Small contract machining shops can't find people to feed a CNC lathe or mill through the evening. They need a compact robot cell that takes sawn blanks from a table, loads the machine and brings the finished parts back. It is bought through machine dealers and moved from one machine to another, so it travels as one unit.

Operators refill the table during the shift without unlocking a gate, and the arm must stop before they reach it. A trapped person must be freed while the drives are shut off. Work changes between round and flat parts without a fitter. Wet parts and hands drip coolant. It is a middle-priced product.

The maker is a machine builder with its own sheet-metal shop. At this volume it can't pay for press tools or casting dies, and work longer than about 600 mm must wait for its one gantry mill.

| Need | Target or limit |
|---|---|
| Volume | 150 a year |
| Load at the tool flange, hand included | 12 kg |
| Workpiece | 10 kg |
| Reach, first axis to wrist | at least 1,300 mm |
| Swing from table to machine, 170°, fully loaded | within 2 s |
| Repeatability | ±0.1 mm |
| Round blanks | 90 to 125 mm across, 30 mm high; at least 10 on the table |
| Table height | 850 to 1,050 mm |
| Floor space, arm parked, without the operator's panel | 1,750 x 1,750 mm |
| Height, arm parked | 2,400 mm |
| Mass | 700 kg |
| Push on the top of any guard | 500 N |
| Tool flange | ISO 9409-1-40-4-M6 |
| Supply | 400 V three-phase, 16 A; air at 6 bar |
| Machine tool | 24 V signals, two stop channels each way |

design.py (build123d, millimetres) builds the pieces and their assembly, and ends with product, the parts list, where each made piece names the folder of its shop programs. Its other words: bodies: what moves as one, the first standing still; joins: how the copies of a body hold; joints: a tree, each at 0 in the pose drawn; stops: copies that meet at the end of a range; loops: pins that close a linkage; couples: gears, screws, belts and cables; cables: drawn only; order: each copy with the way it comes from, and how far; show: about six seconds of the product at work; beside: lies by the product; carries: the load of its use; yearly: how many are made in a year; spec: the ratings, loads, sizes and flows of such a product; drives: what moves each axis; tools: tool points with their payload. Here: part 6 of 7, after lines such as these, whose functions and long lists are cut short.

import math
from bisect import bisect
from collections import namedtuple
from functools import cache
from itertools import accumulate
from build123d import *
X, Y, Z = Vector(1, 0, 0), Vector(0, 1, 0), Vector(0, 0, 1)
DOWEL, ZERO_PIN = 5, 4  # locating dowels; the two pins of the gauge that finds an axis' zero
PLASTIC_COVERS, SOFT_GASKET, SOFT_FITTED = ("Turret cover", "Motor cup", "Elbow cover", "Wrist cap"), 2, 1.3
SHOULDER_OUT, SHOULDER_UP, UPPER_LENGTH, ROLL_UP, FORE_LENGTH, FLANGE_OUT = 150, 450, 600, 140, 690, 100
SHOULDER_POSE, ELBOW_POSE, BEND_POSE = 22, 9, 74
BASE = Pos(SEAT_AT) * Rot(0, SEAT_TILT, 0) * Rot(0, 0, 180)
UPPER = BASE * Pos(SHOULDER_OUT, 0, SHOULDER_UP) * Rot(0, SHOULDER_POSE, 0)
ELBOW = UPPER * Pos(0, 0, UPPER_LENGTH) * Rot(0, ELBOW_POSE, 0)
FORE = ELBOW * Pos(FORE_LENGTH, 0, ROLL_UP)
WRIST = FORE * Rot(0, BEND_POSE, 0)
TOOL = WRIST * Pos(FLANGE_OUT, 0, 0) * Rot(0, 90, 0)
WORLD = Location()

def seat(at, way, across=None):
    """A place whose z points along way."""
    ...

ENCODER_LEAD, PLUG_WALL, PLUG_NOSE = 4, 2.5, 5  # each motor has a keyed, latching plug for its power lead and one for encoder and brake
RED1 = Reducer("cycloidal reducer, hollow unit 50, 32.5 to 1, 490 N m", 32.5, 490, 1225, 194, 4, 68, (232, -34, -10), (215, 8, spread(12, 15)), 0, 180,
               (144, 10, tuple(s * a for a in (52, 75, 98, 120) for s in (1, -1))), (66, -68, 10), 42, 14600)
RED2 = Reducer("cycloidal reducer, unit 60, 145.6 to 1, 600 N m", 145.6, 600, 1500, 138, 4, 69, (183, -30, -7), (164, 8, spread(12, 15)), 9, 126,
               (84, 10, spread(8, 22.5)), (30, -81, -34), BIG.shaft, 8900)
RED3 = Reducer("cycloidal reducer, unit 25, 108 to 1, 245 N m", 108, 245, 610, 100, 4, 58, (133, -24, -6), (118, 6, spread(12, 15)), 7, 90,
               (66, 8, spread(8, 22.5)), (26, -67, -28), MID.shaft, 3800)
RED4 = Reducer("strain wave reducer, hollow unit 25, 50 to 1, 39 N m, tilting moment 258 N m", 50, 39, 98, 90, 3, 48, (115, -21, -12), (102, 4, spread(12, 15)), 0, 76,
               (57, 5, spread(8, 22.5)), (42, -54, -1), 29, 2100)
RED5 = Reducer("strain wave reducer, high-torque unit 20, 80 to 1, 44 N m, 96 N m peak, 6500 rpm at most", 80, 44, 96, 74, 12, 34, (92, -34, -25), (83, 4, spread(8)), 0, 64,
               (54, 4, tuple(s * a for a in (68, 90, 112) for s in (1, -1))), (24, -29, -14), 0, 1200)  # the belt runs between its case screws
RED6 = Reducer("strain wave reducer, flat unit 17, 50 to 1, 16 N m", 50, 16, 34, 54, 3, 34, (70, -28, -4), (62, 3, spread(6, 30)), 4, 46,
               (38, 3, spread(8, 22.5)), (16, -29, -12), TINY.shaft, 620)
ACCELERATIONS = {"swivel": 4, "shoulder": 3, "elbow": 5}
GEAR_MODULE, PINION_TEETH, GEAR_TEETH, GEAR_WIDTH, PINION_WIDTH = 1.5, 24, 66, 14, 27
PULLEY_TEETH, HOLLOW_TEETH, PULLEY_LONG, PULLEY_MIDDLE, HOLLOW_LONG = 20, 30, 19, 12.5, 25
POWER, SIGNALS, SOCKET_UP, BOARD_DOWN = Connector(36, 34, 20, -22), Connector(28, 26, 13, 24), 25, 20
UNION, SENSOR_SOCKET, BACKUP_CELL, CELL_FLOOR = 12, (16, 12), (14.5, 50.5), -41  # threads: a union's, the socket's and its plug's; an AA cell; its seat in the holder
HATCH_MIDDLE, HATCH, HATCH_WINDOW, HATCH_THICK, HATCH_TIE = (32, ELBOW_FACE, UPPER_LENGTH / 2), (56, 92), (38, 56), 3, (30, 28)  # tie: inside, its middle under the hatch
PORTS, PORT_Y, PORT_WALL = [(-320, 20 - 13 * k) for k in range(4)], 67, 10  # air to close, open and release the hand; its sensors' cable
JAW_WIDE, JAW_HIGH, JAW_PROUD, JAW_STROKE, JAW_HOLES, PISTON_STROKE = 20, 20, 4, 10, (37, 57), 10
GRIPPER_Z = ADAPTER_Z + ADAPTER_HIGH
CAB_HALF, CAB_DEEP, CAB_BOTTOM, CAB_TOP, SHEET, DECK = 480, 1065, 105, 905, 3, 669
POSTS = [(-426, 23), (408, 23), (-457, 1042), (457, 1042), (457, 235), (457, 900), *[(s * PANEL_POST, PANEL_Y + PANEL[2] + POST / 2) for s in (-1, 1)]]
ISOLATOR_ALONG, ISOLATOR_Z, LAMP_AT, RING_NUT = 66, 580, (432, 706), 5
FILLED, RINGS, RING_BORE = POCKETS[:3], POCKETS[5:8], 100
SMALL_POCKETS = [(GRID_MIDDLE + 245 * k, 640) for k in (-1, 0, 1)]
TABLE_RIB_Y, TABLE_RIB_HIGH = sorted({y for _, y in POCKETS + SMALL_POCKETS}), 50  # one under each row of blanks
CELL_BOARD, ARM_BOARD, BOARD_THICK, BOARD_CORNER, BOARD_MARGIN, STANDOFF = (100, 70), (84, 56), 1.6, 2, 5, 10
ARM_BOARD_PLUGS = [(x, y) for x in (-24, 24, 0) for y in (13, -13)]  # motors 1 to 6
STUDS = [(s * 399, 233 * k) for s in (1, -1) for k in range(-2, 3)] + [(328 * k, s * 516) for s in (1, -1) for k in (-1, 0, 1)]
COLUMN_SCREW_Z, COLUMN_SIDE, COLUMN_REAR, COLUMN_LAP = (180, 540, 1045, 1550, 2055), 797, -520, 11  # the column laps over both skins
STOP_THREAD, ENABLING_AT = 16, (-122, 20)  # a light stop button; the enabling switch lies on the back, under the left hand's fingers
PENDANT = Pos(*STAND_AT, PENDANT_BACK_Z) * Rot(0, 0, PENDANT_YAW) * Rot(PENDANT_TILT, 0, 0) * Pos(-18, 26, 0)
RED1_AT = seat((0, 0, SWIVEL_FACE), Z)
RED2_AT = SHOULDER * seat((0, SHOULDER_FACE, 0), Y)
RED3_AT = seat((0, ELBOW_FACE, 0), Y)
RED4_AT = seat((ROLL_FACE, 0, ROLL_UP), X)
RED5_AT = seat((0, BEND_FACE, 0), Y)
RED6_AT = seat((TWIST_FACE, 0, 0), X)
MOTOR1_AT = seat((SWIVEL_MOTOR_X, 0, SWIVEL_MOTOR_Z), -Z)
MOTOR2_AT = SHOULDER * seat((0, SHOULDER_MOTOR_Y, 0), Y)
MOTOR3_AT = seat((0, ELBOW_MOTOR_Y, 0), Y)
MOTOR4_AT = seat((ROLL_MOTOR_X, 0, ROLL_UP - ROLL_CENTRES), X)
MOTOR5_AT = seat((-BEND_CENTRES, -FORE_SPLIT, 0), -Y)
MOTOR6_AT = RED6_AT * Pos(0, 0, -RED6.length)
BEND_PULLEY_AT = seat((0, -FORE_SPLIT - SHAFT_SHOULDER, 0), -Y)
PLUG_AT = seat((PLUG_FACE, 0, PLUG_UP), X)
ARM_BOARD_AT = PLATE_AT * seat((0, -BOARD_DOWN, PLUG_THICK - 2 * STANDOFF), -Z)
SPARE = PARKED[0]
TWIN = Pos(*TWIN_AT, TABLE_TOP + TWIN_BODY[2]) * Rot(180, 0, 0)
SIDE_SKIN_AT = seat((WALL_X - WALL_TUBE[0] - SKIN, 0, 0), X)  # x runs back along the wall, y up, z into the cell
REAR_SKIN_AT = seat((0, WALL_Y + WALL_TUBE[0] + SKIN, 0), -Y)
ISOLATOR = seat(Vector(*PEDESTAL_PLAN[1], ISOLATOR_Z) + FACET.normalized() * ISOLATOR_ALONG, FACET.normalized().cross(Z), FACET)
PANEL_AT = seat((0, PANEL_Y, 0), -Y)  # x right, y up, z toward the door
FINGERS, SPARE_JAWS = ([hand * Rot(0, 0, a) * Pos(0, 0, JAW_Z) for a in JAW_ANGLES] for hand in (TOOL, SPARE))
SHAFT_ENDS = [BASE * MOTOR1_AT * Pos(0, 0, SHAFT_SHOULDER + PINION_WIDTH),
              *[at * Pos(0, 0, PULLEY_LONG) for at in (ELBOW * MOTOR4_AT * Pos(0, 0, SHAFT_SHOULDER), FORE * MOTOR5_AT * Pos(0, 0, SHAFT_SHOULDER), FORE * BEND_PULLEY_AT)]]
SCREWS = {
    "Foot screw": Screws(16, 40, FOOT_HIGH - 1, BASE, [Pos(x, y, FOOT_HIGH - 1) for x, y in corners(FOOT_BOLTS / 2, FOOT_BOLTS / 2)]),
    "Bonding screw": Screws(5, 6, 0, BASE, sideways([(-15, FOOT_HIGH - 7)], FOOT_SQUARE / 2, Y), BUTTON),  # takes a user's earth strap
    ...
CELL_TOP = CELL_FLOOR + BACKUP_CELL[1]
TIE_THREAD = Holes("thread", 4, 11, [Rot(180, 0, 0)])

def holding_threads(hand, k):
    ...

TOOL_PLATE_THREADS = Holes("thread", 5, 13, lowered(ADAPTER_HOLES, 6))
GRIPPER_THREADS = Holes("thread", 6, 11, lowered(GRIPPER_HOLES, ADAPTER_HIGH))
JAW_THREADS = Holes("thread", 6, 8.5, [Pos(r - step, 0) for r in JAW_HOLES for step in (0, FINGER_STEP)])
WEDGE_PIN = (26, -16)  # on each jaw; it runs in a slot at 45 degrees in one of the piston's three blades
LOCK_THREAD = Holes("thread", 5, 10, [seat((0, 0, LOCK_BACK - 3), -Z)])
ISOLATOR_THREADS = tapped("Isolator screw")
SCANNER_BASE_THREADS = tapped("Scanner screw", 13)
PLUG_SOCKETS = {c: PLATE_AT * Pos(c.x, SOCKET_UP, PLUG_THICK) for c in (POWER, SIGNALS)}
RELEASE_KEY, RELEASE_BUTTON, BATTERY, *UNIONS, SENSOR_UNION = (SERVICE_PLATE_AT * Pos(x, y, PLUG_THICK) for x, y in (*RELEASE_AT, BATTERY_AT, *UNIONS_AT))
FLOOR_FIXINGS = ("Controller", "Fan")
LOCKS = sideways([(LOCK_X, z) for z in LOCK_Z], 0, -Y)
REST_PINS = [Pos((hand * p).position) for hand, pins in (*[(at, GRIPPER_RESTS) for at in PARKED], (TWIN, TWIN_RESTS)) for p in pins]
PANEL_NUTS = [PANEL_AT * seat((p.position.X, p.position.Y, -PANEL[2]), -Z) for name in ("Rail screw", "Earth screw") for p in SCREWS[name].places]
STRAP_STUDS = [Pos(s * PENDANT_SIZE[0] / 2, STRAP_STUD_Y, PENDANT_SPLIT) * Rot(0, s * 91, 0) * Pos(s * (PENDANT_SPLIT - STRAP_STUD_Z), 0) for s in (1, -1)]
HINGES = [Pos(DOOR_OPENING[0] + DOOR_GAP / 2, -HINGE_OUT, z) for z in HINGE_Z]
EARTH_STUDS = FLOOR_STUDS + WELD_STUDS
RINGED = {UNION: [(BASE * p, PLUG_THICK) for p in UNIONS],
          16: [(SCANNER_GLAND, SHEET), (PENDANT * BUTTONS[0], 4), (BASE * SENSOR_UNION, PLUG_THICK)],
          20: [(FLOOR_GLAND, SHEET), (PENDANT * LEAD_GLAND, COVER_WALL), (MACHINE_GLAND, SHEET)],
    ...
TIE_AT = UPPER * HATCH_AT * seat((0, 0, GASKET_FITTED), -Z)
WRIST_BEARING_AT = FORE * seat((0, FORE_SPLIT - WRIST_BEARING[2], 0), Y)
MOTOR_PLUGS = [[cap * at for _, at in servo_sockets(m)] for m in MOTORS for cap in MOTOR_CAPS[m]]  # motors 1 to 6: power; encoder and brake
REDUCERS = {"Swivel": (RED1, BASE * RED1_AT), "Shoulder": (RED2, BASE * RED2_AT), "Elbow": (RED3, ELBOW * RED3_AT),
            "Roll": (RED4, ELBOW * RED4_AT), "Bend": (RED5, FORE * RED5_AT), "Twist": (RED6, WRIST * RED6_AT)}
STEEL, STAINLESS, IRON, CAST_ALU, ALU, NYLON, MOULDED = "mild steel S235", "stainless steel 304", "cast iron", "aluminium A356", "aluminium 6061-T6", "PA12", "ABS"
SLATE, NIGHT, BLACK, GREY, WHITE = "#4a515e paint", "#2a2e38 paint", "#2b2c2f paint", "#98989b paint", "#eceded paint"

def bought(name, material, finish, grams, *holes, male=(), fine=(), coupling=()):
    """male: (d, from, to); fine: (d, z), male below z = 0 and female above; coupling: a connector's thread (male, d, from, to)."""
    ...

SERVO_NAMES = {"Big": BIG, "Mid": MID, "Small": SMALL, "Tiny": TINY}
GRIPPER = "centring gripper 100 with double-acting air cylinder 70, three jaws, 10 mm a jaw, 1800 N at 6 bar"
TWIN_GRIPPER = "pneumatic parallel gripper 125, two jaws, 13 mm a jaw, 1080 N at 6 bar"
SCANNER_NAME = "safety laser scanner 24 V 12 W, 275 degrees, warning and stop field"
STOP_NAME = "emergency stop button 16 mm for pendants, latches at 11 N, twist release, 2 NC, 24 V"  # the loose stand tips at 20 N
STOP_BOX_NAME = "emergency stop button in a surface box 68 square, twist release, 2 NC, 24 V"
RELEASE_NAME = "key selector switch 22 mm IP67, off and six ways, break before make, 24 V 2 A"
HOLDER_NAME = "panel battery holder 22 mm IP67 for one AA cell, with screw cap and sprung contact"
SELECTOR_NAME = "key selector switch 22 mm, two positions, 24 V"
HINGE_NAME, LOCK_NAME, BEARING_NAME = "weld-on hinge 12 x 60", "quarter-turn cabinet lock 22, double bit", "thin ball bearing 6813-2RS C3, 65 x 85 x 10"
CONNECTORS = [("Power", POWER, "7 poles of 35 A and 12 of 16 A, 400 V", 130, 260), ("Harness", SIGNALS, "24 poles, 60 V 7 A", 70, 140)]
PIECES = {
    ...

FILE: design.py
    "Tube seal": bought("shaft seal 40 x 52 x 7", "rubber NBR", "black rubber", 9),
    "Shoulder sleeve": bought("shaft wear sleeve 98 x 100 x 13, hardened and ground", "stainless steel 420", "bright steel", 31),
    "Elbow sleeve": bought("shaft wear sleeve 78 x 80 x 13, hardened and ground", "stainless steel 420", "bright steel", 25),
    "Big motor plug": bought("servo power plug, angled, keyed and latching, 4 poles, 250 V 30 A", "PBT", "orange plastic", 6),
    "Small motor plug": bought("servo power plug, angled, keyed and latching, 4 poles, 250 V 6 A", "PBT", "orange plastic", 3),
    "Encoder plug": bought("servo encoder and brake plug, angled, keyed and latching, 7 poles, 30 V 2 A", "PBT", "green plastic", 2),
    "Air bush": bought("rubber cable bush 20 x 14 x 20", "rubber NBR", "black rubber", 4),
    "Harness bush": bought("split rubber cable bush 34 x 31 x 6", "rubber NBR", "black rubber", 1.5),
    "Cable entry": bought("split cable entry 84 x 32 for leads of 20 and 13 mm", "rubber NBR", "black rubber", 70),
    "Door gasket": bought("self-adhesive foam gasket 10 x 6, endless, 2,420 long, closed cells", "foam", "black rubber", 24),
    "Pendant insert": {"bought": "INSERT M4x8"},
    "Mains plug": bought("CEE plug 400 V 16 A, five poles", "PA6", "red plastic", 170),
    "Machine plug": bought("rectangular plug, 24 poles, 24 V", "zinc", "grey paint", 190),
    **{name: {"bought": "ISO4032 M16"} for name in ("Foot nut", "Foot lock nut")},
    **{f"{name} nut": {"bought": f"ISO4032 M{SCREWS[name + ' screw'].d}"} for name in ("Handle", "Earth")},
    **{f"{name} nut": {"bought": f"CLINCH M{SCREWS[name + ' screw'].d}"} for name in (*FLOOR_FIXINGS, "Outlet", "Scanner bracket", "Column", "Air set", "Stop box")},
    **{f"{name} nut": {"bought": "CLINCH M6", "material": "hardened stainless steel 420", "finish": "stainless steel"} for name in ("Table", "Grid")},  # harder than the table's sheet
    **{f"{name} nut": {"bought": f"ISO4032 M{d}"} for name, d in (("Filter", 4), ("Strap", 4), ("Battery", 4), ("Panel", 6), ("Wall", 10))},
    "Clinch nut": {"bought": "CLINCH M4"},
    "Clinch stud": {"bought": "STUD M4x12"},
    "Battery stud": {"bought": "STUD M4x12"},
    "Release battery": bought("sealed lead battery 24 V 1.2 Ah in a housing 48 x 110 x 150, with charger and weak-battery contact", "PC", "grey plastic", 1400),
    "Key sign": bought("self-adhesive warning sign 100 x 70: hold the arm with a sling or prop before you lift a brake", "aluminium", "#f2c616 paint", 19),
    **{name: bought("weld stud M4 x 10", STEEL, "copper", 1, male=[(4, 0, 10)]) for name in ("Weld stud", "Tie stud")},
    "Harness tie": bought("cable tie 8 wide with a saddle for an M4 stud", "PA6", "black plastic", 4, TIE_THREAD),
    "Strap stud": bought("strap button 10 with M4 x 8 stud", "brass", "nickel", 4, male=[(4, 0, -8)]),
    "Panel stud": bought("weld stud M6 x 12", STEEL, "copper", 3, male=[(6, 0, 12)]),
    "Wall stud": bought("weld stud M10 x 16", STEEL, "zinc steel", 10, male=[(10, 0, 16)]),
    "Cap nut": {"bought": "DIN1587 M6"},
    "Window stud": {"bought": "STUD M6x16"},
    "Cell standoff": {"bought": f"STANDOFF M3x{STANDOFF}"},
    "Arm standoff": {"bought": f"STANDOFF M3x{2 * STANDOFF}"},
    "Foot dowel": {"bought": "ISO2338 10x20"},
    "Coupling dowel": bought("diamond locating pin 6 f7, press-fit shank 6 p6, 12 long, hardened", "steel", "bright steel", 2),
    **{f"{name} dowel": {"bought": f"ISO2338 {DOWEL}x{long}"} for name, long in (("Shoulder", 12), ("Elbow", 20), ("Hand", 12))},
    "Earth lock washer": bought("serrated lock washer DIN 6798 A 4.3", "spring steel", "zinc steel", 0.2),

    "Earth lug": bought("crimp ring terminal M4 for 2.5 mm2", "copper", "tin", 1),
    "Shaft washer": bought("shaft end washer 4.3 x 20 x 1.5", "steel", "zinc steel", 3.5),
    "Levelling foot": bought("bolt-down levelling foot M16 x 60, pad 80 with two holes for M8 floor anchors, captive stem for 5 kN of pull", "steel", "chrome", 620, male=[(16, 27, 80)]),
    "Long levelling foot": bought("levelling foot M16 x 130, anti-slip pad 80", "steel", "chrome", 730, male=[(16, 27, 150)]),
    "Frame hinge": bought(HINGE_NAME, STEEL, SLATE, 35),
    "Door hinge": bought(HINGE_NAME, STEEL, SLATE, 27),
    "Lock housing": bought(LOCK_NAME, "zinc", "chrome", 70, fine=[(22, -12)]),
    "Lock spindle": bought(LOCK_NAME, "zinc", "chrome", 48, LOCK_THREAD),
    "Lock tongue": bought("cam for a quarter-turn lock, 8 square", "steel", "zinc steel", 28),
    **{f"Ring nut M{d}": bought(f"ring nut M{d} x 1.5", "brass", "nickel", round(0.4 * d), fine=[(d, RING_NUT)]) for d in RINGED},
    "Handle": bought("recessed handle 74 x 143", "PA6", "black plastic", 55),
    "Isolator": bought("lockable rotary handle 66 square", "PA6", "black plastic", 70),
    "Isolator contacts": bought("main isolator switch 3 pole 400 V 25 A", "PA6", "grey plastic", 130, ISOLATOR_THREADS),
    "Signal lamp": bought("LED dome signal lamp 24 V 2 W, 22 mm fixing", "PC", "white plastic", 70, fine=[(22, -12)]),
    "Mains gland": bought("cable gland M25", "PA6", "grey plastic", 18, fine=[(25, -10)]),
    "Small gland": bought("cable gland M16", "PA6", "grey plastic", 9, fine=[(16, -10)]),
    "Machine gland": bought("cable gland M20", "PA6", "grey plastic", 13, fine=[(20, -10)]),
    "Conduit gland": bought("conduit gland M20 for 21 mm conduit", "PA6", "dark grey plastic", 16, fine=[(20, -10)]),
    "Controller": bought("robot controller 400 V 2.5 kVA with six servo amplifiers, safe torque off, separately fed brake outputs, "
                         "robot monitoring unit, and a load model that limits rad/s2 at full load and reach to "
                         + ", ".join(f"{axis} {most}" for axis, most in ACCELERATIONS.items()), "steel", "light grey paint", 20000),
    "Din rail": bought("mounting rail 35 x 7.5", "steel", "zinc steel", 220),
    "Valve island": bought("valve island IP65, four 3/2 solenoid valves 24 V 1 W, the first normally open, the last two in series, with check valve and pressure switch 24 V",
                           "aluminium", "aluminium", 850),
    "Regulator": bought("filter regulator G1/4 with gauge and lockable shut-off valve, 6 bar", "aluminium", "grey plastic", 450),
    "Fan": bought("fan 24 V 4 W, 120 x 25, with finger guard", "PBT", "black plastic", 150),
    "Filter": bought("fan filter 120, frame with mat", "PP", "black plastic", 35),
    "Post cap": bought("tube plug 50 x 40", "HDPE", "black plastic", 14),
    "Scanner base": bought(SCANNER_NAME, "aluminium", "#27306e paint", 500, SCANNER_BASE_THREADS),
    "Scanner body": bought(SCANNER_NAME, "aluminium", "#f2c616 paint", 1000),
    "Scanner display": bought(SCANNER_NAME, "PC", "#27306e plastic", 40),
    "Scanner window": bought(SCANNER_NAME, "PC", "black plastic", 450),
    "Scanner cap": bought(SCANNER_NAME, "aluminium", "#f2c616 paint", 110),
    "Screen": bought("touch panel computer 10.4 inch, 24 V 15 W", "glass", "#1d2440 plastic", 850),
    "Stop switch": bought(STOP_NAME, "PA6", "yellow plastic", 20, fine=[(STOP_THREAD, -12)]),
    "Stop mushroom": bought(STOP_NAME, "PA6", "red plastic", 10),
    "Reset button": bought("push button 22 mm, flush, 1 NO, 24 V", "PA6", "black plastic", 25, fine=[(22, -12)]),
    "Selector switch": bought(SELECTOR_NAME, "zinc", "chrome", 50, fine=[(22, -12)]),
    "Selector knob": bought(SELECTOR_NAME, "PA6", "black plastic", 5),
    "Enabling switch": bought("enabling switch 22 mm, three positions (off, on, off), two channels, 24 V", "PA6", "black rubber", 25, fine=[(22, -12)]),
    "Stop box": bought(STOP_BOX_NAME, "PC", "yellow plastic", 150),
    "Box mushroom": bought(STOP_BOX_NAME, "PA6", "red plastic", 10),
    "Release selector": bought(RELEASE_NAME, "zinc", "chrome", 60, fine=[(22, -12)]),
    "Release knob": bought(RELEASE_NAME, "PA6", "black plastic", 5),
    "Release button": bought("push button 22 mm IP67, flush, spring return, 1 NO, 24 V 2 A", "PA6", "yellow plastic", 25, fine=[(22, -12)]),
    "Battery holder": bought(HOLDER_NAME, "PA6", "black plastic", 14, fine=[(22, -12)], coupling=[(True, 20, 2, CELL_TOP - 1)]),
    "Battery cap": bought(HOLDER_NAME, "PA6", "black plastic", 4, coupling=[(False, 20, 2, CELL_TOP)]),
    "Backup cell": bought("primary cell ER14505, AA, 3.6 V 2.4 Ah", "steel", "blue plastic", 18),
    "Air union": bought("push-in bulkhead union M12 for 4 mm tube", "brass", "nickel", 14, fine=[(UNION, -12)]),
    "Sensor socket": bought("panel socket M12, keyed, 8 poles, 30 V 2 A", "brass", "nickel", 16, fine=[(SENSOR_SOCKET[0], -10)], coupling=[(True, SENSOR_SOCKET[1], 4, 13)]),
    "Sensor plug": bought("angle plug M12 with coupling nut, keyed, 8 poles, 30 V 2 A", "zinc", "black paint", 18, coupling=[(False, SENSOR_SOCKET[1], 4, 13)]),
    "Holding valve": bought("pressure-holding valve, two air-piloted check valves with manual vent, flange-mounted, for 4 mm tube", "aluminium", "#1c1d20 paint", 25),
    **{f"{name} socket": bought(f"circular panel socket M{c.thread}, keyed, {poles}", "brass", "nickel", grams, fine=[(c.thread, -10)], coupling=[(True, c.nose, 4, 13)])
       for name, c, poles, grams, _ in CONNECTORS},
    **{f"{name} plug": bought(f"circular angle plug M{c.thread} with coupling nut, keyed, {poles}", "zinc", "black paint", grams, coupling=[(False, c.nose, 4, 13)])
       for name, c, poles, _, grams in CONNECTORS},
    "Shoulder duct seal": bought("shaft seal 100 x 115 x 8", "rubber NBR", "black rubber", 35),
    "Elbow duct seal": bought("shaft seal 80 x 95 x 8", "rubber NBR", "black rubber", 28),
    "Pulley": bought("timing pulley HTD 5M, 20 teeth, 9 mm belt, no flanges, bore 11 with keyway", "aluminium", "aluminium", 25),
    "Flanged pulley": bought("timing pulley HTD 5M, 20 teeth, 9 mm belt, two flanges, bore 11 with keyway", "aluminium", "aluminium", 28),
    "Hollow pulley": bought("timing pulley HTD 5M, 30 teeth, 9 mm belt, bore 29 with recess 42 and bolt circle", "aluminium", "aluminium", 55),
    "Roll belt": {**bought("timing belt HTD 5M, 9 wide, endless, 225 long, 45 teeth", "rubber", "black rubber", 7), "flexible": True},
    "Bend belt": {**bought("timing belt HTD 5M, 9 wide, endless, 400 long, 80 teeth", "rubber", "black rubber", 12), "flexible": True},
    "Air elbow": bought("push-in elbow M5 for 4 mm tube", "brass", "nickel", 6, male=[(5, 0, -4)]),
    "Air fitting": bought("push-in fitting M5 for 4 mm tube", "brass", "nickel", 4, male=[(5, 0, -4)]),
    "Sensor gland": bought("miniature cable gland M6, long thread, for 3 mm cable", "brass", "nickel", 4, male=[(6, 0, -PORT_WALL)]),
    "Wrist bearing outer ring": bought(BEARING_NAME, "bearing steel", "bright steel", 85),
    "Wrist bearing inner ring": bought(BEARING_NAME, "bearing steel", "bright steel", 45),
    "Coupling master": bought("quick-change coupling 66, robot side, two locating pins, ball lock closed by spring and opened by air, two air ways, six contacts", "aluminium",
                              "#1c1d20 paint", 330),
    "Tool plate": bought("quick-change coupling 66, tool side, two air ways, six contacts", "aluminium", "#1c1d20 paint", 180, TOOL_PLATE_THREADS),
    "Gripper body": bought(GRIPPER, "aluminium", "#8a8468 paint", 900, GRIPPER_THREADS, holding_threads(TOOL, 0)),
    "Gripper piston": bought(GRIPPER, "steel", "bright steel", 200),
    "Gripper jaw": bought(GRIPPER, "steel", "blackened steel", 105, JAW_THREADS),
    "Twin body": bought(TWIN_GRIPPER, "aluminium", "#33302e paint", 1100, holding_threads(TWIN, 2)),
    "Twin jaw": bought(TWIN_GRIPPER, "steel", "blackened steel", 105, JAW_THREADS),
}


def the(*names, only=None):
    """Copies by name: all the screws of a set, those numbered in only, or the first."""
    return [f"{n}-{k}" for n in names for k in only or (range(1, len(SCREWS[n].places) + 1) if n in SCREWS else [1])]


def first(count, *names):
    return the(*names, only=range(1, count + 1))


def nuts_of(*names):
    return [copy for n in names for copy in first(len(SCREWS[n + " screw"].places), n + " nut")]


def sleeves_of(*covers):
    return [copy for c in covers for copy in first(len(SCREWS[c + " screw"].places), c + " sleeve")]


def plate_dowels(k):
    return the("Hand dowel", only=[4 * k - 3, 4 * k - 2])


def gripper_dowels(k):
    return the("Hand dowel", only=[4 * k - 1, 4 * k])


def earthing(k):
    """Stud, lock washer, lug and nut; the panel's lug, which a screw holds, is the first."""
    return [(first(2, "Clinch stud") + first(2, "Weld stud"))[k - 1], f"Earth lock washer-{k + 1}", f"Earth lug-{k + 1}", f"Earth nut-{k}"]


def motor_plugs(motor):
    return [f"Big motor plug-{motor}" if motor < 4 else f"Small motor plug-{motor - 3}", f"Encoder plug-{motor}"]


def stator(size, k):
    return the(*[f"{size} servo {part}" for part in ("frame", "stator", "brake", "encoder")], only=[k]) + the(f"{size} servo bearing", only=[2 * k - 1, 2 * k])


def servo(size, k):
    return stator(size, k) + [f"{size} servo rotor-{k}"]


def casing(axis):
    return the(f"{axis} reducer case", f"{axis} reducer seal")


def reducer(axis):
    return casing(axis) + the(f"{axis} reducer output", f"{axis} reducer input")


def shaft_end(k):
    return the("Shaft washer", "Shaft screw", only=[k])


BODIES = {
    "frame": the("Cabinet floor"),
    "door": the("Door", "Handle", "Handle screw") + first(2, "Door hinge", "Lock housing") + nuts_of("Handle") + the("Ring nut M22", only=[2, 3]) + earthing(3),
    "lower lock": the("Lock spindle", "Lock tongue", "Lock screw", only=[1]),
    "upper lock": the("Lock spindle", "Lock tongue", "Lock screw", only=[2]),
    "turret": the("Turret", "Turret cover", "Turret gasket", "Motor cup", "Cup gasket", "Shoulder duct", "Shoulder lid", "Shoulder lid gasket", "Swivel tube",
                  "Swivel reducer output", "Turret screw", "Swivel motor screw", "Turret cover screw", "Shoulder case screw", "Shoulder motor screw", "Motor cup screw",
                  "Lug screw", "Shoulder duct screw", "Shoulder lid screw", "Crown screw", "Shoulder sleeve", "Stop buffer", "Stop screw", "Grease nipple", "Grease screw")
              + first(2, "Shoulder dowel") + stator("Big", 1) + stator("Big", 2) + motor_plugs(1) + motor_plugs(2) + casing("Shoulder") + sleeves_of("Turret cover", "Motor cup"),
    "swivel input": the("Swivel reducer input", "Swivel gear", "Swivel gear screw", "Tube seal"),
    "swivel rotor": the("Big servo rotor", "Swivel pinion") + shaft_end(1),
    "shoulder rotor": ["Big servo rotor-2", "Shoulder reducer input-1"],
    "upper arm": the("Upper arm", "Shoulder reducer output", "Elbow reducer output", "Upper arm screw", "Elbow screw", "Shoulder duct seal", "Elbow duct seal",
                     "Hatch gasket", "Arm hatch", "Arm hatch screw", "Tie stud", "Harness tie"),
    "elbow": the("Elbow housing", "Elbow cover", "Elbow cover gasket", "Side plate", "Harness bush", "Elbow duct", "Elbow lid", "Elbow lid gasket", "Roll bracket",
                 "Roll belt", "Elbow case screw", "Elbow motor screw", "Side plate screw", "Pad screw", "Elbow duct screw", "Elbow lid screw", "Elbow cover screw",
                 "Roll case screw", "Roll motor screw", "Roll bracket screw", "Elbow sleeve") + first(2, "Elbow dowel")
             + stator("Mid", 1) + stator("Small", 1) + motor_plugs(3) + motor_plugs(4) + casing("Elbow") + casing("Roll") + sleeves_of("Elbow cover"),
    "elbow rotor": the("Mid servo rotor", "Elbow reducer input"),
    "roll input": the("Roll reducer input", "Hollow pulley", "Hollow pulley screw"),
    "roll rotor": the("Small servo rotor", "Pulley") + shaft_end(2),
    "forearm": the("Forearm", "Near cover", "Near gasket", "Far cover", "Far gasket", "Roll tube", "Bulkhead plug", "Bend plate", "Bend belt", "Roll reducer output",
                   "Wrist bearing outer ring", "Sensor gland", "Forearm screw", "Bend case screw", "Bend motor screw", "Bend plate screw", "Near cover screw",
                   "Port screw", "Far cover screw", "Root ring") + first(3, "Air elbow", "Air fitting") + stator("Small", 2) + motor_plugs(5) + casing("Bend"),
    "bend input": the("Bend reducer input", "Flanged pulley") + shaft_end(4),
    "bend rotor": ["Small servo rotor-2", "Pulley-2"] + shaft_end(3),
    "wrist": the("Wrist housing", "Wrist cap", "Wrist gasket", "Wrist pivot", "Wrist bearing inner ring", "Bend reducer output", "Pivot screw", "Wrist cap screw",
                 "Twist motor screw", "Twist case screw") + stator("Tiny", 1) + motor_plugs(6) + casing("Twist") + sleeves_of("Wrist cap"),
    "twist rotor": the("Tiny servo rotor", "Twist reducer input"),
    "hand": the("Twist reducer output", "Tool flange", "Flange screw", "Coupling master", "Coupling dowel", "Coupling screw", "Tool plate", "Adapter",
                "Gripper body", "Holding valve") + first(4, "Adapter screw", "Hand dowel") + first(3, "Gripper screw") + first(2, "Holding valve screw"),
    "piston": the("Gripper piston"),
    **{f"jaw {k}": the("Gripper jaw", "Finger", only=[k]) + the("Finger screw", only=[2 * k - 1, 2 * k]) for k in (1, 2, 3)},
}


def way(frame, direction=Z):
    return (frame * Pos(direction)).position - frame.position


def joint(name, on, moves, at, limits=None, kind="hinge", **more):
    return {"name": name, "type": kind, "on": on, "moves": moves, "at": at.position, "axis": way(at), **({"range": limits} if limits else {}), **more}


def spinning(name, on, at):
    return joint(name, on, name, at)


# The ranges are the arm's own; in the cell its monitoring unit keeps it off the table, the pedestal and the walls.
JOINTS = [
    joint("swivel", "frame", "turret", BASE * RED1_AT, [-170, 170]),
    joint("shoulder", "turret", "upper arm", BASE * RED2_AT, [-90 - SHOULDER_POSE, 160 - SHOULDER_POSE]),
    joint("elbow", "upper arm", "elbow", ELBOW * RED3_AT, [-180 - ELBOW_POSE, 95 - ELBOW_POSE]),
    joint("roll", "elbow", "forearm", ELBOW * RED4_AT, [-190, 190]),
    joint("bend", "forearm", "wrist", FORE * RED5_AT, [-140 - BEND_POSE, 140 - BEND_POSE], after={"twist": 90}),
    joint("twist", "wrist", "hand", WRIST * RED6_AT, [-360, 360]),
    spinning("swivel input", "turret", BASE * RED1_AT),
    spinning("swivel rotor", "turret", BASE * MOTOR1_AT),
    spinning("shoulder rotor", "turret", BASE * MOTOR2_AT),
    spinning("elbow rotor", "elbow", ELBOW * MOTOR3_AT),
    spinning("roll input", "elbow", ELBOW * RED4_AT),
    spinning("roll rotor", "elbow", ELBOW * MOTOR4_AT),
    spinning("bend input", "forearm", FORE * BEND_PULLEY_AT),
    spinning("bend rotor", "forearm", FORE * MOTOR5_AT),
    spinning("twist rotor", "wrist", WRIST * MOTOR6_AT),
    joint("grip", "hand", "piston", TOOL * Pos(0, 0, GRIPPER_Z + 20) * Rot(180, 0, 0), [0, PISTON_STROKE], "slide"),
    *[joint(f"jaw {k + 1}", "hand", f"jaw {k + 1}", f * seat((40, 0, -10), -X), [0, JAW_STROKE], "slide") for k, f in enumerate(FINGERS)],
    joint("door", "frame", "door", HINGES[0] * Rot(180, 0, 0), [0, 115], holds_by="hand"),
    *[joint(name, "door", name, at, [0, 90], holds_by=the("Lock spindle", "Lock housing", only=[k + 1])) for k, (name, at) in enumerate(zip(("lower lock", "upper lock"), LOCKS))],
]


def geared(follows, axis, ratio, part="output"):
    return {"follows": follows, "drive": axis.lower(), "ratio": ratio, "between": the(f"{axis} reducer input", f"{axis} reducer {part}"), "unit": True}


COUPLES = [
    geared("swivel input", "Swivel", RED1.ratio, "case"),
    {"follows": "swivel rotor", "drive": "swivel input", "ratio": GEAR_TEETH / PINION_TEETH, "between": the("Swivel pinion", "Swivel gear")},
    geared("shoulder rotor", "Shoulder", RED2.ratio),
    geared("elbow rotor", "Elbow", -RED3.ratio, "case"),
    geared("roll input", "Roll", -RED4.ratio),
    {"follows": "roll rotor", "drive": "roll input", "between": the("Pulley", "Hollow pulley"), "belt": "Roll belt-1"},
    geared("bend input", "Bend", RED5.ratio),
    {"follows": "bend rotor", "drive": "bend input", "between": ["Pulley-2", "Flanged pulley-1"], "belt": "Bend belt-1"},
    geared("twist rotor", "Twist", -RED6.ratio),
]


def drive(axis, size, k, speed, efficiency, first_stage=1):
    """The motor's torque through the gearing, three times that at the peak, and never more than the reducer bears."""
    r = REDUCERS[axis][0]
    torque = SERVO_NAMES[size].torque * first_stage * r.ratio * efficiency
    return {"joint": axis.lower(), "by": the(f"{size} servo frame", f"{size} servo rotor", only=[k]), "rated": min(round(torque), r.rated),
            "peak": min(round(3 * torque), r.peak), "speed": speed, "brake": True}


CYCLOIDAL, STRAIN_WAVE, SPUR = 0.85, 0.75, 0.98  # efficiencies
DRIVES = [drive("Swivel", "Big", 1, 260, CYCLOIDAL * SPUR, GEAR_TEETH / PINION_TEETH), drive("Shoulder", "Big", 2, 230, CYCLOIDAL), drive("Elbow", "Mid", 1, 260, CYCLOIDAL),
          drive("Roll", "Small", 1, 470, STRAIN_WAVE, HOLLOW_TEETH / PULLEY_TEETH), drive("Bend", "Small", 2, 470, STRAIN_WAVE), drive("Twist", "Tiny", 1, 700, STRAIN_WAVE)]
DRIVES.append({"joint": "grip", "by": the("Gripper body", "Gripper piston"), "rated": 1800, "peak": 2100, "speed": 25, "brake": False})

LOOPS = [{"between": ["piston", f"jaw {k + 1}"], "type": "slot", "at": (f * Pos(WEDGE_PIN[0], 0, WEDGE_PIN[1])).position, "axis": way(f, Y), "along": way(f, (Z - X).normalized())}
         for k, f in enumerate(FINGERS)]
STOPS = [{"joint": "grip", "at": at, "between": the("Gripper piston", "Gripper body")} for at in (0, PISTON_STROKE)]


def joined(how, one, others):
    return [[other, one, how] for other in others]


def column_screws(k):
    return range(1 + (k - 1) * len(COLUMN_SCREW_Z), 1 + k * len(COLUMN_SCREW_Z))


WORKPIECES = first(len(FILLED), "Blank") + first(len(RINGS), "Ring blank") + first(len(SMALL_POCKETS), "Small blank")
ON_THE_RAIL = the("Mains terminal", "Breaker", "Power supply", "Safety controller", "Fieldbus module", "Machine terminals", "Terminal block") + first(2, "Contactor")
JOINS = [
    *joined("weld", "Cabinet floor-1", the("Cabinet front", "Cabinet back", "Cabinet left", "Cabinet right", "Left skid", "Right skid") + first(len(POSTS), "Frame post")),
    *joined("press", "Cabinet floor-1", nuts_of(*FLOOR_FIXINGS) + first(2, "Clinch stud", "Battery stud")),
    *joined("press", "Cabinet front-1", nuts_of("Scanner bracket")),
    *joined("press", "Table hood-1", nuts_of("Table", "Grid")),
    *joined("weld", "Cabinet deck-1", the("Cabinet front", "Cabinet back", "Cabinet left", "Cabinet right") + first(len(POSTS), "Frame post")),
    *joined("weld", "Cabinet front-1", the("Cabinet left", "Cabinet right") + first(2, "Frame hinge")),
    *[j for rail in first(2, "Door rail") for j in joined("weld", rail, first(2, "Frame post") + the("Cabinet front", "Door stop"))],
    *joined("weld", "Door stop-1", first(2, "Frame post")), ["Door gasket-1", "Door stop-1", "glue"], ["Weld stud-2", "Plug plate-1", "weld"],
    *joined("weld", "Frame post-7", the("Panel stud", only=[1, 4])), *joined("weld", "Frame post-8", the("Panel stud", only=[2, 3])), ["Wall stud-1", "Side rail-1", "weld"],
    *joined("press", "Cabinet back-1", nuts_of("Outlet")), ["Drain grommet-1", "Cabinet back-1", "snap"], ["Tube entry-1", "Pedestal shell-1", "press"],
    *joined("press", "Rear skin-1", nuts_of("Air set") + ["Tube entry-2"]), ["Tie stud-1", "Arm hatch-1", "weld"],
    *joined("press", "Side skin-1", nuts_of("Stop box")), ["Grommet-2", "Cabinet left-1", "snap"],
    *joined("weld", "Drip tray-1", the("Table hood", "Drain nipple")), *joined("press", "Rest plate-1", first(len(REST_PINS), "Rest pin")),
    *joined("weld", "Cabinet back-1", the("Cabinet left", "Cabinet right") + the("Wall spacer", only=range(5, 9))),
    *joined("weld", "Cabinet left-1", first(4, "Wall spacer")),
    *joined("weld", "Cabinet right-1", the("Pedestal shell", "Pedestal floor") + first(2, "Pedestal rib")),
    *joined("weld", "Pedestal shell-1", the("Pedestal floor", "Seat plate") + first(2, "Pedestal rib")),
    *joined("weld", "Seat plate-1", first(2, "Pedestal rib")),
    *joined("weld", "Pedestal floor-1", ["Foot nut-5"] + first(2, "Pedestal rib")),
    *joined("weld", "Left skid-1", the("Skid cap") + first(2, "Foot nut")),
    *joined("weld", "Right skid-1", ["Skid cap-2"] + the("Foot nut", only=[3, 4])),
    *joined("weld", "Door-1", first(2, "Door hinge") + ["Weld stud-1"]),
    *joined("weld", "Table hood-1", the("Table front") + first(len(TABLE_RIB_Y), "Table rib")),
    *joined("weld", "Scanner bracket-1", the("Scanner hood", "Scanner foot")),
    *joined("weld", "Stand tube-1", the("Stand foot", "Cradle")),
    *[j for k, wall in ((1, "Side"), (2, "Rear")) for j in (
        *[j for post in ("End post", "Column post") for j in joined("weld", f"{post}-{k}", first(2, f"{wall} rail") + the(f"{wall} top rail"))],
        *joined("weld", f"{wall} skin-1", first(2, f"{wall} rail") + the(f"{wall} top rail") + the("End post", "Column post", only=[k])),
        *joined("snap", f"{wall} skin-1", the("Wall plug", only=range(4 * k - 3, 4 * k + 1))),
        *joined("press", f"{wall} skin-1", the("Window stud", only=range(1 + (k - 1) * len(STUDS), 1 + k * len(STUDS))) + the("Column nut", only=column_screws(k))),
        [f"Post cap-{k}", f"End post-{k}", "press"])],
    *joined("press", "Seat plate-1", first(2, "Foot dowel") + the("Cable entry", "Air bush")),
    ["Harness bush-1", "Side plate-1", "press"], ["Grommet-1", "Cabinet deck-1", "snap"], ["Bulkhead plug-1", "Forearm-1", "snap"],
    *joined("press", "Electrical panel-1", first(4, "Cell standoff") + first(len(PANEL_NUTS), "Clinch nut")),
    *joined("press", "Plug plate-1", first(4, "Arm standoff")),
    *joined("press", "Turret-1", the("Swivel tube") + first(2, "Shoulder dowel")), *joined("press", "Elbow housing-1", first(2, "Elbow dowel")),
    ["Swivel seal-1", "Base-1", "press"], ["Tube seal-1", "Swivel reducer input-1", "press"],
    ["Shoulder sleeve-1", "Shoulder duct-1", "press"], ["Elbow sleeve-1", "Elbow duct-1", "press"],
    *[j for motor, cap in enumerate(first(2, "Big servo encoder") + the("Mid servo encoder") + first(2, "Small servo encoder") + the("Tiny servo encoder"), 1)
      for j in joined("snap", cap, motor_plugs(motor))],
    *[j for k in (1, 2, 3) for j in joined("press", f"Tool plate-{k}", plate_dowels(k))],
    *[j for k in (1, 2) for j in joined("press", f"Gripper body-{k}", gripper_dowels(k))],
    *joined("press", "Upper arm-1", the("Shoulder duct seal", "Elbow duct seal")),
    *joined("press", "Forearm-1", the("Roll tube", "Wrist bearing outer ring")),
    *joined("glue", "Wrist pivot-1", the("Wrist bearing inner ring")),  # retaining compound
    *joined("press", "Tool flange-1", the("Coupling dowel")),
    *joined("snap", "Din rail-1", ON_THE_RAIL),  # each has its spring clip
    *joined("snap", "Coupling master-1", the("Tool plate")),  # a spring-loaded piston locks it by balls
    *joined("press", "Pendant front-1", first(4, "Pendant insert")),  # knurled, and melted in
    *joined("glue", "Pendant front-1", the("Screen")),
    *joined("rests", "Table hood-1", WORKPIECES),
    *joined("rests", "Rest plate-1", ["Gripper body-2", "Twin body-1"]),
    *joined("rests", "Cradle-1", the("Pendant back")),
    *joined("rests", "Cabinet deck-1", the("Second grid plate")),
    ["Key sign-1", "Seat plate-1", "glue"],
]


# ---------------------------------------------------------------- order of assembly
def put(what, source=Z, travel=150):
    """what: a name or copies; source: a direction."""
    return {"put": the(what) if isinstance(what, str) else what, "from": way(source) if isinstance(source, Location) else source, "travel": travel}


def driven(name, only=None):
    s = SCREWS[name]
    return put(the(name, only=only), s.frame * s.places[only[0] - 1 if only else 0], s.length + 20)


def fitted(what, name, travel=150, only=None):
    """A piece that comes the way its screws do, and the screws."""
    step = driven(name, only)
    return [put(what, step["from"], travel), step]


def covered(cover, gasket, what=None, travel=150):
    steps = fitted(what or cover, cover + " screw", travel)
    sleeves = [put(sleeves_of(cover), steps[0]["from"], travel)] if cover in PLASTIC_COVERS else []
    return [put(gasket, steps[0]["from"], 20), steps[0], *sleeves, steps[1]]


def group(name, *steps):
    return {"group": name, "steps": list(steps)}


def by_the_door(what, *moves):
    return {"put": what, "path": [*moves, -Y * CAB_DEEP]}


def ringed(what, thread, k, *inside):
    """A device and its ring nut; inside: the nut's moves in the cabinet."""
    at, nut = RINGED[thread][k - 1][0], [f"Ring nut M{thread}-{k}"]
    return [put(what, at, 50), by_the_door(nut, *inside) if inside else put(nut, -way(at), 50)]


def earthed(k):
    return [put([copy], EARTH_STUDS[k - 1], 15) for copy in earthing(k)]


def shaft_fitted(what, k):
    return [put(what, SHAFT_ENDS[k - 1], 40), *fitted([f"Shaft washer-{k}"], "Shaft screw", 10, [k])]


def plugged(motor, *moves):
    """A motor's two plugs; moves: their way out of the housing."""
    return {"put": motor_plugs(motor), "path": [way(MOTOR_PLUGS[motor - 1][0]) * (PLUG_NOSE + 2), *moves]}


def wall(k, name, skin, along, *nuts):
    studs, bolts, inward = range(1 + (k - 1) * len(STUDS), 1 + k * len(STUDS)), range(4 * k - 3, 4 * k + 1), way(skin)
    return [group(f"{name.lower()} skin", put(f"{name} skin"), put([*the("Column nut", only=column_screws(k)), *nuts], inward, 20),
                  put(the("Window stud", only=studs), -inward, 30)),
            group(f"{name.lower()} wall", put([f"End post-{k}"]), put(first(2, f"{name} rail") + the(f"{name} top rail"), along), put([f"Column post-{k}"], inward),
                  put([f"@{name.lower()} skin"], -inward), put([f"Post cap-{k}"]), put([f"Pane-{k}"], inward), put([f"Window frame-{k}"], inward),
                  put(the("Cap nut", only=studs), inward, 30)),
            put([f"@{name.lower()} wall"], -inward, 300), put(the("Wall screw", only=bolts), -inward, 80), put(the("Wall plug", only=bolts), -inward, 20)]


def holding_valve(k):
    return fitted([f"Holding valve-{k}"], "Holding valve screw", 20, [2 * k - 1, 2 * k])


def hand(k, frame):
    jaws, fours = range(3 * k - 2, 3 * k + 1), range(4 * k - 3, 4 * k + 1)
    return [group(f"gripper {k}", put(the("Gripper body", "Gripper piston", only=[k]) + the("Gripper jaw", only=jaws)), put(gripper_dowels(k), -way(frame), 20)),
            group(f"hand {k}", put([f"Tool plate-{k}"]), put(plate_dowels(k), frame, 20), *fitted([f"Adapter-{k}"], "Adapter screw", 30, fours),
                  put([f"@gripper {k}"], frame), driven("Gripper screw", jaws), *holding_valve(k),
                  *fitted(the("Finger", only=jaws), "Finger screw", 40, range(6 * k - 5, 6 * k + 1)))]


ORDER = [
    # the welded cabinet and pedestal
    put("Cabinet floor"), put(nuts_of(*FLOOR_FIXINGS) + first(2, "Clinch stud", "Battery stud"), -Z, 20), put(first(len(POSTS), "Frame post")),
    put(first(4, "Panel stud") + first(2, "Door rail"), -Y, 50), put("Door stop", -Y, 50), group("back", put("Cabinet back"), put(nuts_of("Outlet"), -Y, 20)),
    group("front", put("Cabinet front"), put(nuts_of("Scanner bracket"), Y, 20)),
    put("Cabinet deck"), put("Cabinet left", -X), put("Cabinet right", X), put(["@front"], -Y), put(["@back"], Y), put(first(2, "Frame hinge"), -Y, 30),
    put(the("Left skid", "Right skid"), -Z), put(the("Foot nut", only=[1, 3]), -Y, 100), put(the("Foot nut", only=[2, 4]), Y, 100), put(first(2, "Skid cap"), -Y),
    put("Pedestal floor", X), put(["Foot nut-5"], Z, 30), put(first(2, "Pedestal rib"), X), put("Pedestal shell", X, 400), put("Seat plate", BASE),
    put(first(4, "Wall spacer"), -X), put(the("Wall spacer", only=range(5, 9)), Y),
    put(first(5, "Foot lock nut"), -Z, 30), put(first(4, "Levelling foot") + the("Long levelling foot"), -Z),
    # electrics and air
    put("Door gasket", -Y, 40), put("Grommet", Z, 20), put(["Grommet-2"], -X, 20), put(the("Drain grommet", "Tube entry"), Y, 20), put(the("Air bush", "Cable entry"), BASE, 40),
    *[by_the_door([copy], Z * 220, X * x) for k, x in ((1, -120), (2, 60)) for copy in earthing(k)[1:]],
    by_the_door(the("Isolator contacts"), way(ISOLATOR) * -20, Y * 150, -Z * 150, -X * 440), *fitted("Isolator", "Isolator screw"),
    *ringed("Signal lamp", 22, 1, -Z * 100, -X * 300), *ringed("Mains gland", 25, 1, Z * 200), *ringed("Machine gland", 20, 3, Z * 200),
    *ringed("Small gland", 16, 1, Z * 200, -X * 300), *ringed(["Conduit gland-1"], 20, 1, Z * 200, X * 300),
    put(the("Mains plug", "Machine plug"), Y),
    group("panel", put("Electrical panel"), put(first(4, "Cell standoff") + first(len(PANEL_NUTS), "Clinch nut"), Y, 20), *fitted("Din rail", "Rail screw"),
          put(ON_THE_RAIL, PANEL_AT, 20), put("Earth lock washer", PANEL_AT, 20), *fitted("Earth lug", "Earth screw"),
          *fitted("Cell board", "Cell board screw")),
    by_the_door(the("Fan"), Z * 70), by_the_door(the("Fan screw"), Z * 100), put("Filter", -Z, 20), put(first(4, "Filter nut"), -Z, 20),
    by_the_door(the("Controller"), Z * 70), by_the_door(the("Controller screw"), Z * 250),
    by_the_door(the("Release battery"), Z * 70), by_the_door(first(2, "Battery nut"), Z * 200), put(["@panel"], -Y, 400), put(first(4, "Panel nut"), -Y, 400),
    *fitted(the("Filter", only=[2, 3]), "Outlet screw"),
    # table
    group("table", put("Table hood"), by_the_door(nuts_of("Table"), Z * 30), by_the_door(nuts_of("Grid"), -Z * 30), by_the_door(first(len(TABLE_RIB_Y), "Table rib"), -Z * 10),
          put("Drip tray", Y, CAB_DEEP), put("Drain nipple", -Z, 30), put("Table front", -Y), *fitted(the("Grid plate", "Rest plate"), "Grid screw"),
          put(first(len(REST_PINS), "Rest pin"), Z, 20)),
    put(["@table"], Z, 320), by_the_door(the("Table screw"), -Z * 100, X * 14),
    {"put": the("Second grid plate"), "path": [Z * 20, -Y * 900]},
    # first axis
    group("plug plate", put("Plug plate"), *earthed(4), put(first(4, "Arm standoff"), BASE * PLUG_AT, 30), *ringed("Power socket", POWER.thread, 1),
          *ringed("Harness socket", SIGNALS.thread, 1), *fitted("Arm board", "Arm board screw", 30)),
    group("base", put("Base"), driven("Bonding screw"), *covered("Plug plate", "Plug gasket", ["@plug plate"], 60)),  # closed on the bench, since the plate will face the cabinet
    put(first(2, "Foot dowel"), BASE, 30), *fitted(["@base"], "Foot screw", 60), put(the("Power plug", "Harness plug"), BASE * PLUG_AT, 12),
    group("service plate", put("Service plate"), *ringed(the("Release selector", "Release knob"), 22, 7), *ringed("Release button", 22, 8), *ringed("Battery holder", 22, 9),
          *[step for k in (1, 2, 3) for step in ringed([f"Air union-{k}"], UNION, k)], *ringed("Sensor socket", 16, 3)),
    *covered("Service plate", ["Plug gasket-2"], ["@service plate"], 60), put("Backup cell", BASE * BATTERY, 60), put(the("Battery cap", "Sensor plug"), BASE * BATTERY, 20),
    put("Key sign", BASE, 50),
    group("swivel gearing", put(reducer("Swivel")), put("Tube seal", -way(BASE), 20)), *fitted(["@swivel gearing"], "Swivel case screw"), put("Swivel seal", BASE, 40),
    *fitted("Swivel gear", "Swivel gear screw"), group("turret", put("Turret"), *fitted("Stop buffer", "Stop screw", 30)), *fitted(["@turret"], "Turret screw"),

    put("Swivel tube", BASE, 220), put("Grease nipple", BASE, 120), driven("Grease screw"),
    group("swivel motor", put(servo("Big", 1)), *shaft_fitted("Swivel pinion", 1)), *fitted(["@swivel motor"], "Swivel motor screw", 200), plugged(1, way(BASE) * 60),
    *covered("Turret cover", "Turret gasket"),
    # second axis
    *fitted(reducer("Shoulder"), "Shoulder case screw"), driven("Lug screw"), *fitted(servo("Big", 2), "Shoulder motor screw"), plugged(2, way(BASE, -Y) * 60),
    *covered("Motor cup", "Cup gasket"),
    *fitted("Upper arm", "Upper arm screw"), put(the("Shoulder duct seal", "Elbow duct seal"), way(BASE, Y), 20), put(first(2, "Shoulder dowel"), way(BASE, Y), 20),
    *[group(f"{name.lower()} duct", put(f"{name} duct"), put(f"{name} sleeve", way(BASE, -Y), 20)) for name in ("Shoulder", "Elbow")],
    *fitted(["@shoulder duct"], "Shoulder duct screw"), *covered("Shoulder lid", "Shoulder lid gasket"), driven("Crown screw"),
    # a bight of the harness is drawn out through the upper arm's window, and tied to the hatch
    group("hatch", put("Arm hatch"), put("Tie stud", TIE_AT, 20), put("Harness tie", TIE_AT, 20)), *covered("Arm hatch", "Hatch gasket", ["@hatch"], 60),
    # third and fourth axes; each belt is hung on its flanged pulley, the motor's plain one slides into it, and the slots take up the slack
    group("roll gearing", put(reducer("Roll")), *fitted("Hollow pulley", "Hollow pulley screw")),
    group("roll motor", put("Roll bracket"), *fitted(servo("Small", 1), "Roll motor screw"), *shaft_fitted("Pulley", 2)),
    group("elbow", put("Elbow housing"), *fitted(reducer("Elbow"), "Elbow case screw"), *fitted("Side plate", "Side plate screw"), driven("Pad screw"),
          put(the("Harness bush") + first(2, "Elbow dowel"), way(ELBOW, Y), 30), *fitted(["@roll gearing"], "Roll case screw"), {"put": the("Roll belt"), "in_place": "wound"},
          {"put": ["@roll motor"], "path": [way(ELBOW, -X) * 16, way(ELBOW, -Y) * 150]}, driven("Roll bracket screw"), plugged(4, way(ELBOW, -X) * 30, way(ELBOW, -Y) * 150),
          *fitted(servo("Mid", 1), "Elbow motor screw"), plugged(3, way(ELBOW, -Y) * 40), *covered("Elbow cover", "Elbow cover gasket")),
    put(["@elbow"], way(BASE, -Y)), driven("Elbow screw"), *fitted(["@elbow duct"], "Elbow duct screw"), *covered("Elbow lid", "Elbow lid gasket"),
    # forearm, fifth and sixth axes
    group("forearm", put("Forearm"), put("Roll tube", way(FORE, X), 600)), put(["@forearm"], way(FORE, X)), *fitted("Root ring", "Forearm screw", 520),
    put("Bulkhead plug", way(FORE, X), 180),
    group("bend motor", put("Bend plate"), *fitted(servo("Small", 2), "Bend motor screw")), *fitted(["@bend motor"], "Bend plate screw"), plugged(5, way(FORE, Y) * 60),
    group("twist drive", put(reducer("Twist")), *fitted(servo("Tiny", 1), "Twist motor screw")),
    group("wrist", put("Wrist housing"), *fitted(["@twist drive"], "Twist case screw"), plugged(6, way(WRIST, -X) * 20), *covered("Wrist cap", "Wrist gasket"),
          *fitted("Tool flange", "Flange screw")),
    put(["@wrist"], way(FORE, X)), *fitted(reducer("Bend"), "Bend case screw"), put(the("Wrist bearing outer ring", "Wrist bearing inner ring"), WRIST_BEARING_AT, 30),
    *fitted("Wrist pivot", "Pivot screw"), *shaft_fitted("Flanged pulley", 4), {"put": the("Bend belt"), "in_place": "wound"}, *shaft_fitted(["Pulley-2"], 3),
    *covered("Far cover", "Far gasket"),
    group("near cover", put("Near cover"), driven("Port screw"), put(first(3, "Air fitting"), way(FORE, -Y), 20),
          put(first(3, "Air elbow") + the("Sensor gland"), way(FORE, Y), 20)),
    *covered("Near cover", "Near gasket", ["@near cover"]),
    # hands
    put("Coupling dowel", TOOL, 20), *fitted("Coupling master", "Coupling screw"), *hand(1, TOOL), put(["@hand 1"], TOOL, 40),
    *hand(2, SPARE), put(["@hand 2"], Z, 100),
    group("twin hand", put(["Tool plate-3"]), put(plate_dowels(3), TWIN, 20), *fitted(the("Twin body") + first(2, "Twin jaw"), "Twin screw", 30),
          *fitted(the("Finger", only=[7, 8]), "Finger screw", 40, range(13, 17)), *holding_valve(3)), put(["@twin hand"], Z, 100),
    # walls, door, scanner and pendant
    *wall(1, "Side", SIDE_SKIN_AT, Y, *nuts_of("Stop box")), *wall(2, "Rear", REAR_SKIN_AT, -X, *nuts_of("Air set")), put("Corner column", (Y - X).normalized()),
    put(["Tube entry-2"], Y, 20), *fitted(the("Valve island", "Regulator"), "Air set screw"), *fitted(the("Stop box", "Box mushroom"), "Stop box screw"),
    *[driven("Column screw", column_screws(k)) for k in (1, 2)], put("Wall stud", X, 20), put("Wall nut", X, 20),
    group("door", put("Door"), put(first(2, "Door hinge"), -Y, 30), *earthed(3), *fitted("Handle", "Handle screw"), put(nuts_of("Handle"), Y, 20),
          *[step for k in (1, 2) for step in (*ringed(the("Lock housing", "Lock spindle", only=[k]), 22, k + 1), *fitted([f"Lock tongue-{k}"], "Lock screw", 20, [k]))]),
    {"put": ["@door"], "turn": {"at": HINGES[0].position, "axis": -Z, "angle": 95}, "path": [Z * 24, -Y * 100]},  # dropped onto the hinges' pins, and shut
    group("scanner", put("Scanner bracket"), put("Scanner hood"), put("Scanner foot", -Z),
          put(the("Scanner base", "Scanner body", "Scanner display", "Scanner window", "Scanner cap"), -Y), driven("Scanner screw")),
    *fitted(["@scanner"], "Scanner bracket screw"),
    put("Stand foot"), put("Stand tube"), put("Cradle"),
    group("pendant front", put("Pendant front"), put(first(4, "Pendant insert"), -way(PENDANT), 20), put("Screen", PENDANT),
          *ringed(the("Stop switch", "Stop mushroom"), STOP_THREAD, 2), *ringed("Reset button", 22, 4), *ringed(the("Selector switch", "Selector knob"), 22, 5)),
    group("pendant", put("Pendant back"), *ringed(["Conduit gland-2"], 20, 2), *ringed("Enabling switch", 22, 6),
          *[step for k, at in enumerate(STRAP_STUDS, 1) for step in (put([f"Strap stud-{k}"], PENDANT * at, 20), put([f"Strap nut-{k}"], -way(PENDANT * at), 20))],
          put(["@pendant front"], PENDANT), driven("Pendant screw")),
    put(["@pendant"], way(PENDANT, Y), 60),
    put(WORKPIECES, Z, 50),
]


# ---------------------------------------------------------------- cables and air
# 400 V 3~ 16 A: plug, mains terminal, isolator, breaker; from there through both contactors to the controller's six servo amplifiers (200 V, 2.5 kVA), and to the 24 V supply.
# Earth: from the mains terminal to the cabinet's stud, and by the rail to the panel's screw; a slack strap, 400 long, to the door's hinge side; in the power lead to the plug plate and each motor.
# 24 V 10 A: supply, fused terminal block; from there to the safety controller, the fieldbus module, the cell board, the fan, the pendant and the controller's logic.
# 24 V 4 A for the brakes: terminal block, the make contacts of both contactors in series, the controller's brake outputs. Either contactor that opens sets all six brakes.
# 24 V 2 A to free a person without drive power, with the isolator open too: the release battery, which the 24 V supply keeps charged and whose weak-battery contact
#   the fieldbus module reads by way of the terminal block; a fuse of its own there, past contactors and controller into the signal lead, the arm board,
#   the hold-to-run button and the key on the base, which picks one brake. Diodes keep it from the controller's outputs; the brakes' return is never switched.
# Motors 1 to 6: amplifiers 1 to 6 (peak 28, 28, 13, 5, 5 and 3 A) by the 20 mm power lead (7 x 2.5, 3 x 1, 9 x 0.75 mm2) to the power socket, where motors 1 and 2 and earth
#   have 35 A poles and the others 16 A; then one cable each (4 x 1.5, 4 x 1 or 4 x 0.5 mm2) to a plug on the motor.
# Brakes 1 to 6 (24 V, 0.8 to 0.3 A) and encoders 1 to 6 (5 V, serial): the controller, the signal lead, the smaller socket, the arm board, then one cable each to a plug
#   on the motor. A 33 V suppressor lies across each coil, so that its current dies quickly.
# 3.6 V: the cell in the base's service plate keeps the encoders' counts, behind a fuse and a diode on the arm board. It is changed from outside with every plug on;
#   with the mains off too, a 0.22 F capacitor bridges ten minutes.
# Stop circuit, two channels throughout: both stop buttons, scanner and the machine's own stop go to the safety controller. Its lead to the robot controller asks for a
#   braked stop, then takes the torque off; it also carries the warning field (slow) and the key's mode, and brings back the monitoring unit's zones.
#   The safety controller then drops both contactors, reads their mirror contacts, and stops the machine.
#   Every stop latches, the scanner's too: the drives stay off until the field is clear and the reset button, outside it, is pressed and let go. The corner behind the
#   pedestal, which the scanner can't see, is closed on site by the machine tool's front and its fence, so the only way into it leads through the stop field.
#   With the key at "teach" the scanner is muted, the arm is held to 250 mm/s, and the drives are on only while the enabling switch is held in its middle position.
#   Under 5 bar the valve island's pressure switch stops the cycle, by an input of the safety controller.
# Machine tool, by the 24-pole plug and its terminals: door open, door shut, chuck open, chuck clamped, spindle still and cycle finished to the fieldbus module's inputs;
#   open door and shut door from the cell board's relays, chuck and cycle start from the two relay terminals; two stop channels each way to the safety controller.
#   The drive for the machine's door sits on the machine, and is left out.
# Lamp and three valves: the cell board's outputs, set by the fieldbus module. The jaws' sensors: the fieldbus module's inputs.
# Pendant, in the conduit: stop button, enabling switch, reset button and key to the safety controller; 24 V; Ethernet from the screen to the robot controller.
#   It lifts out of its cradle, and a bight of conduit under the cabinet lets it be carried to the table and the chuck.
# Air, 6 bar: regulator and valve island outside the rear wall, three tubes to the unions on the base, on in the harness to the forearm's ports, coiled tubes to the
#   coupling, two short tubes to the gripper's holding valve, which keeps the grip if the supply sags or a tube bursts.
#   The valve that closes the jaws is open without current. The air that releases the hand passes two valves in series:
#   the second is the safety controller's, which opens it only while the monitoring unit has the hand standing in a rest.
# The harness is robot cable for 360 degrees of twist a metre, and is laid free of twist at the middle of each axis' range. It lies slack, in a loop in the base, in waves
#   in the upper arm and in a spiral at the wrist's pivot. It is tied at the plug plate, at the root of the shoulder's duct, at the upper arm's hatch, under the elbow's lid
#   and at the fifth motor; only the hatch's tie is drawn
def on(body, frame, *points):
    return [(body, (frame * Pos(p)).position) for p in points]


def fixed(*points):
    return on("frame", WORLD, *points)


def headings(points):
    runs = [b - a for (_, a), (_, b) in zip(points, points[1:])]
    return [runs[0].normalized(), *[(a / a.length ** 2 + b / b.length ** 2).normalized() for a, b in zip(runs, runs[1:])], runs[-1].normalized()]


def cable(d, finish, *stretches):
    points = sum(stretches, [])
    return {"d": d, "finish": finish, "through": [[body, p, heading] for (body, p), heading in zip(points, headings(points))]}


def strand(centre, offsets, side=-Y):
    """Points that keep their places (u, v) beside a bundle's centre line, without twisting; u starts along side."""
    points = []
    for (body, p), heading, (u, v) in zip(centre, headings(centre), offsets):
        side = (side - heading * side.dot(heading)).normalized()
        points.append((body, p + side * u + heading.cross(side) * v))
    return points


# the harness's centre line
SLACK_LOOP = on("frame", BASE, (62, -38, 92), (18, -66, 70), (-38, -58, 52), (-68, -6, 44), (-50, 46, 46), (-6, 54, 58), (10, 22, 88), (1, 2, 122), (0, 0, 142))
TO_TURRET = SLACK_LOOP + on("turret", BASE, (0, 0, 190), (0, 0, 240), (2, 0, 258))
TO_ELBOW = [*on("turret", BASE, (7, 14, 288), (5, 46, 310), (-26, 65, 316), (-56, 80, 316), (-61, 110, 316), (-61, 165, 316), (-44, 203, 320), (-5, 214, 334), (50, 214, 370),
                (105, 212, 412), (138, 198, 440)),
            *on("upper arm", UPPER, (0, 168, 4), (8, 144, 40), (0, 142, 110), (60, 142, 195)),
            *on("upper arm", TIE_AT, *[(0, s * 10, HATCH_TIE[1]) for s in (1, -1)]),
            *on("upper arm", UPPER, (6, 141, 385), (28, 142, 470), (3, 145, 556), (0, 168, 594)),
            *on("elbow", ELBOW, (10, 202, 14), (38, 214, 54), (72, 207, 94), (94, 172, 116), (96, 120, 118), (96, 84, 118), (96, 68, 118))]
TO_FOREARM = on("elbow", ELBOW, (98, 40, 129), (112, 12, 140), (145, 0, 141), (172, 0, ROLL_UP)) + on("forearm", FORE, (-480, 0, 0), (-425, 0, 0), (-395, 0, 0))
HARNESS = TO_TURRET + TO_ELBOW + TO_FOREARM


def harnessed(d, finish, start, count, place, end):
    return cable(d, finish, start, strand(HARNESS, [place] * count), end)


def from_board(motor):
    x, y = ARM_BOARD_PLUGS[motor - 1]
    return on("frame", BASE * ARM_BOARD_AT, (x, y, BOARD_THICK), (x, y, 20))


def from_socket(motor):
    x, y = beside(9, 60 * motor)
    return on("frame", BASE * PLUG_SOCKETS[POWER], (x, y, -10), (x, y - 3, -38))


def beside(radius, angle):
    return radius * math.cos(math.radians(angle)), radius * math.sin(math.radians(angle))


def plug_lead(body, motor, k, d):
    """The way into one of a motor's plugs."""
    half = d / 2 + PLUG_WALL
    return on(body, MOTOR_PLUGS[motor - 1][k], (half + 7, 0, half), (half, 0, half))


def motor_cables(motor, m, d, count, power, signal, between, loop=lambda side: []):
    """A motor's two cables: their places in the harness, and the way from there to its plugs, which the second runs beside; loop: the last part of that way, for each."""
    body, (one, other) = (loop(0) or between)[-1][0], MOTOR_PLUGS[motor - 1]
    shift = (other.position - one.position) / 2
    return [harnessed(d, POWER_LEAD, from_socket(motor), count, power, [(b, p - shift) for b, p in between] + loop(-1) + plug_lead(body, motor, 0, m.lead)),
            harnessed(ENCODER_LEAD, MOTOR_LEAD, from_board(motor), count, signal, [(b, p + shift) for b, p in between] + loop(1) + plug_lead(body, motor, 1, ENCODER_LEAD))]
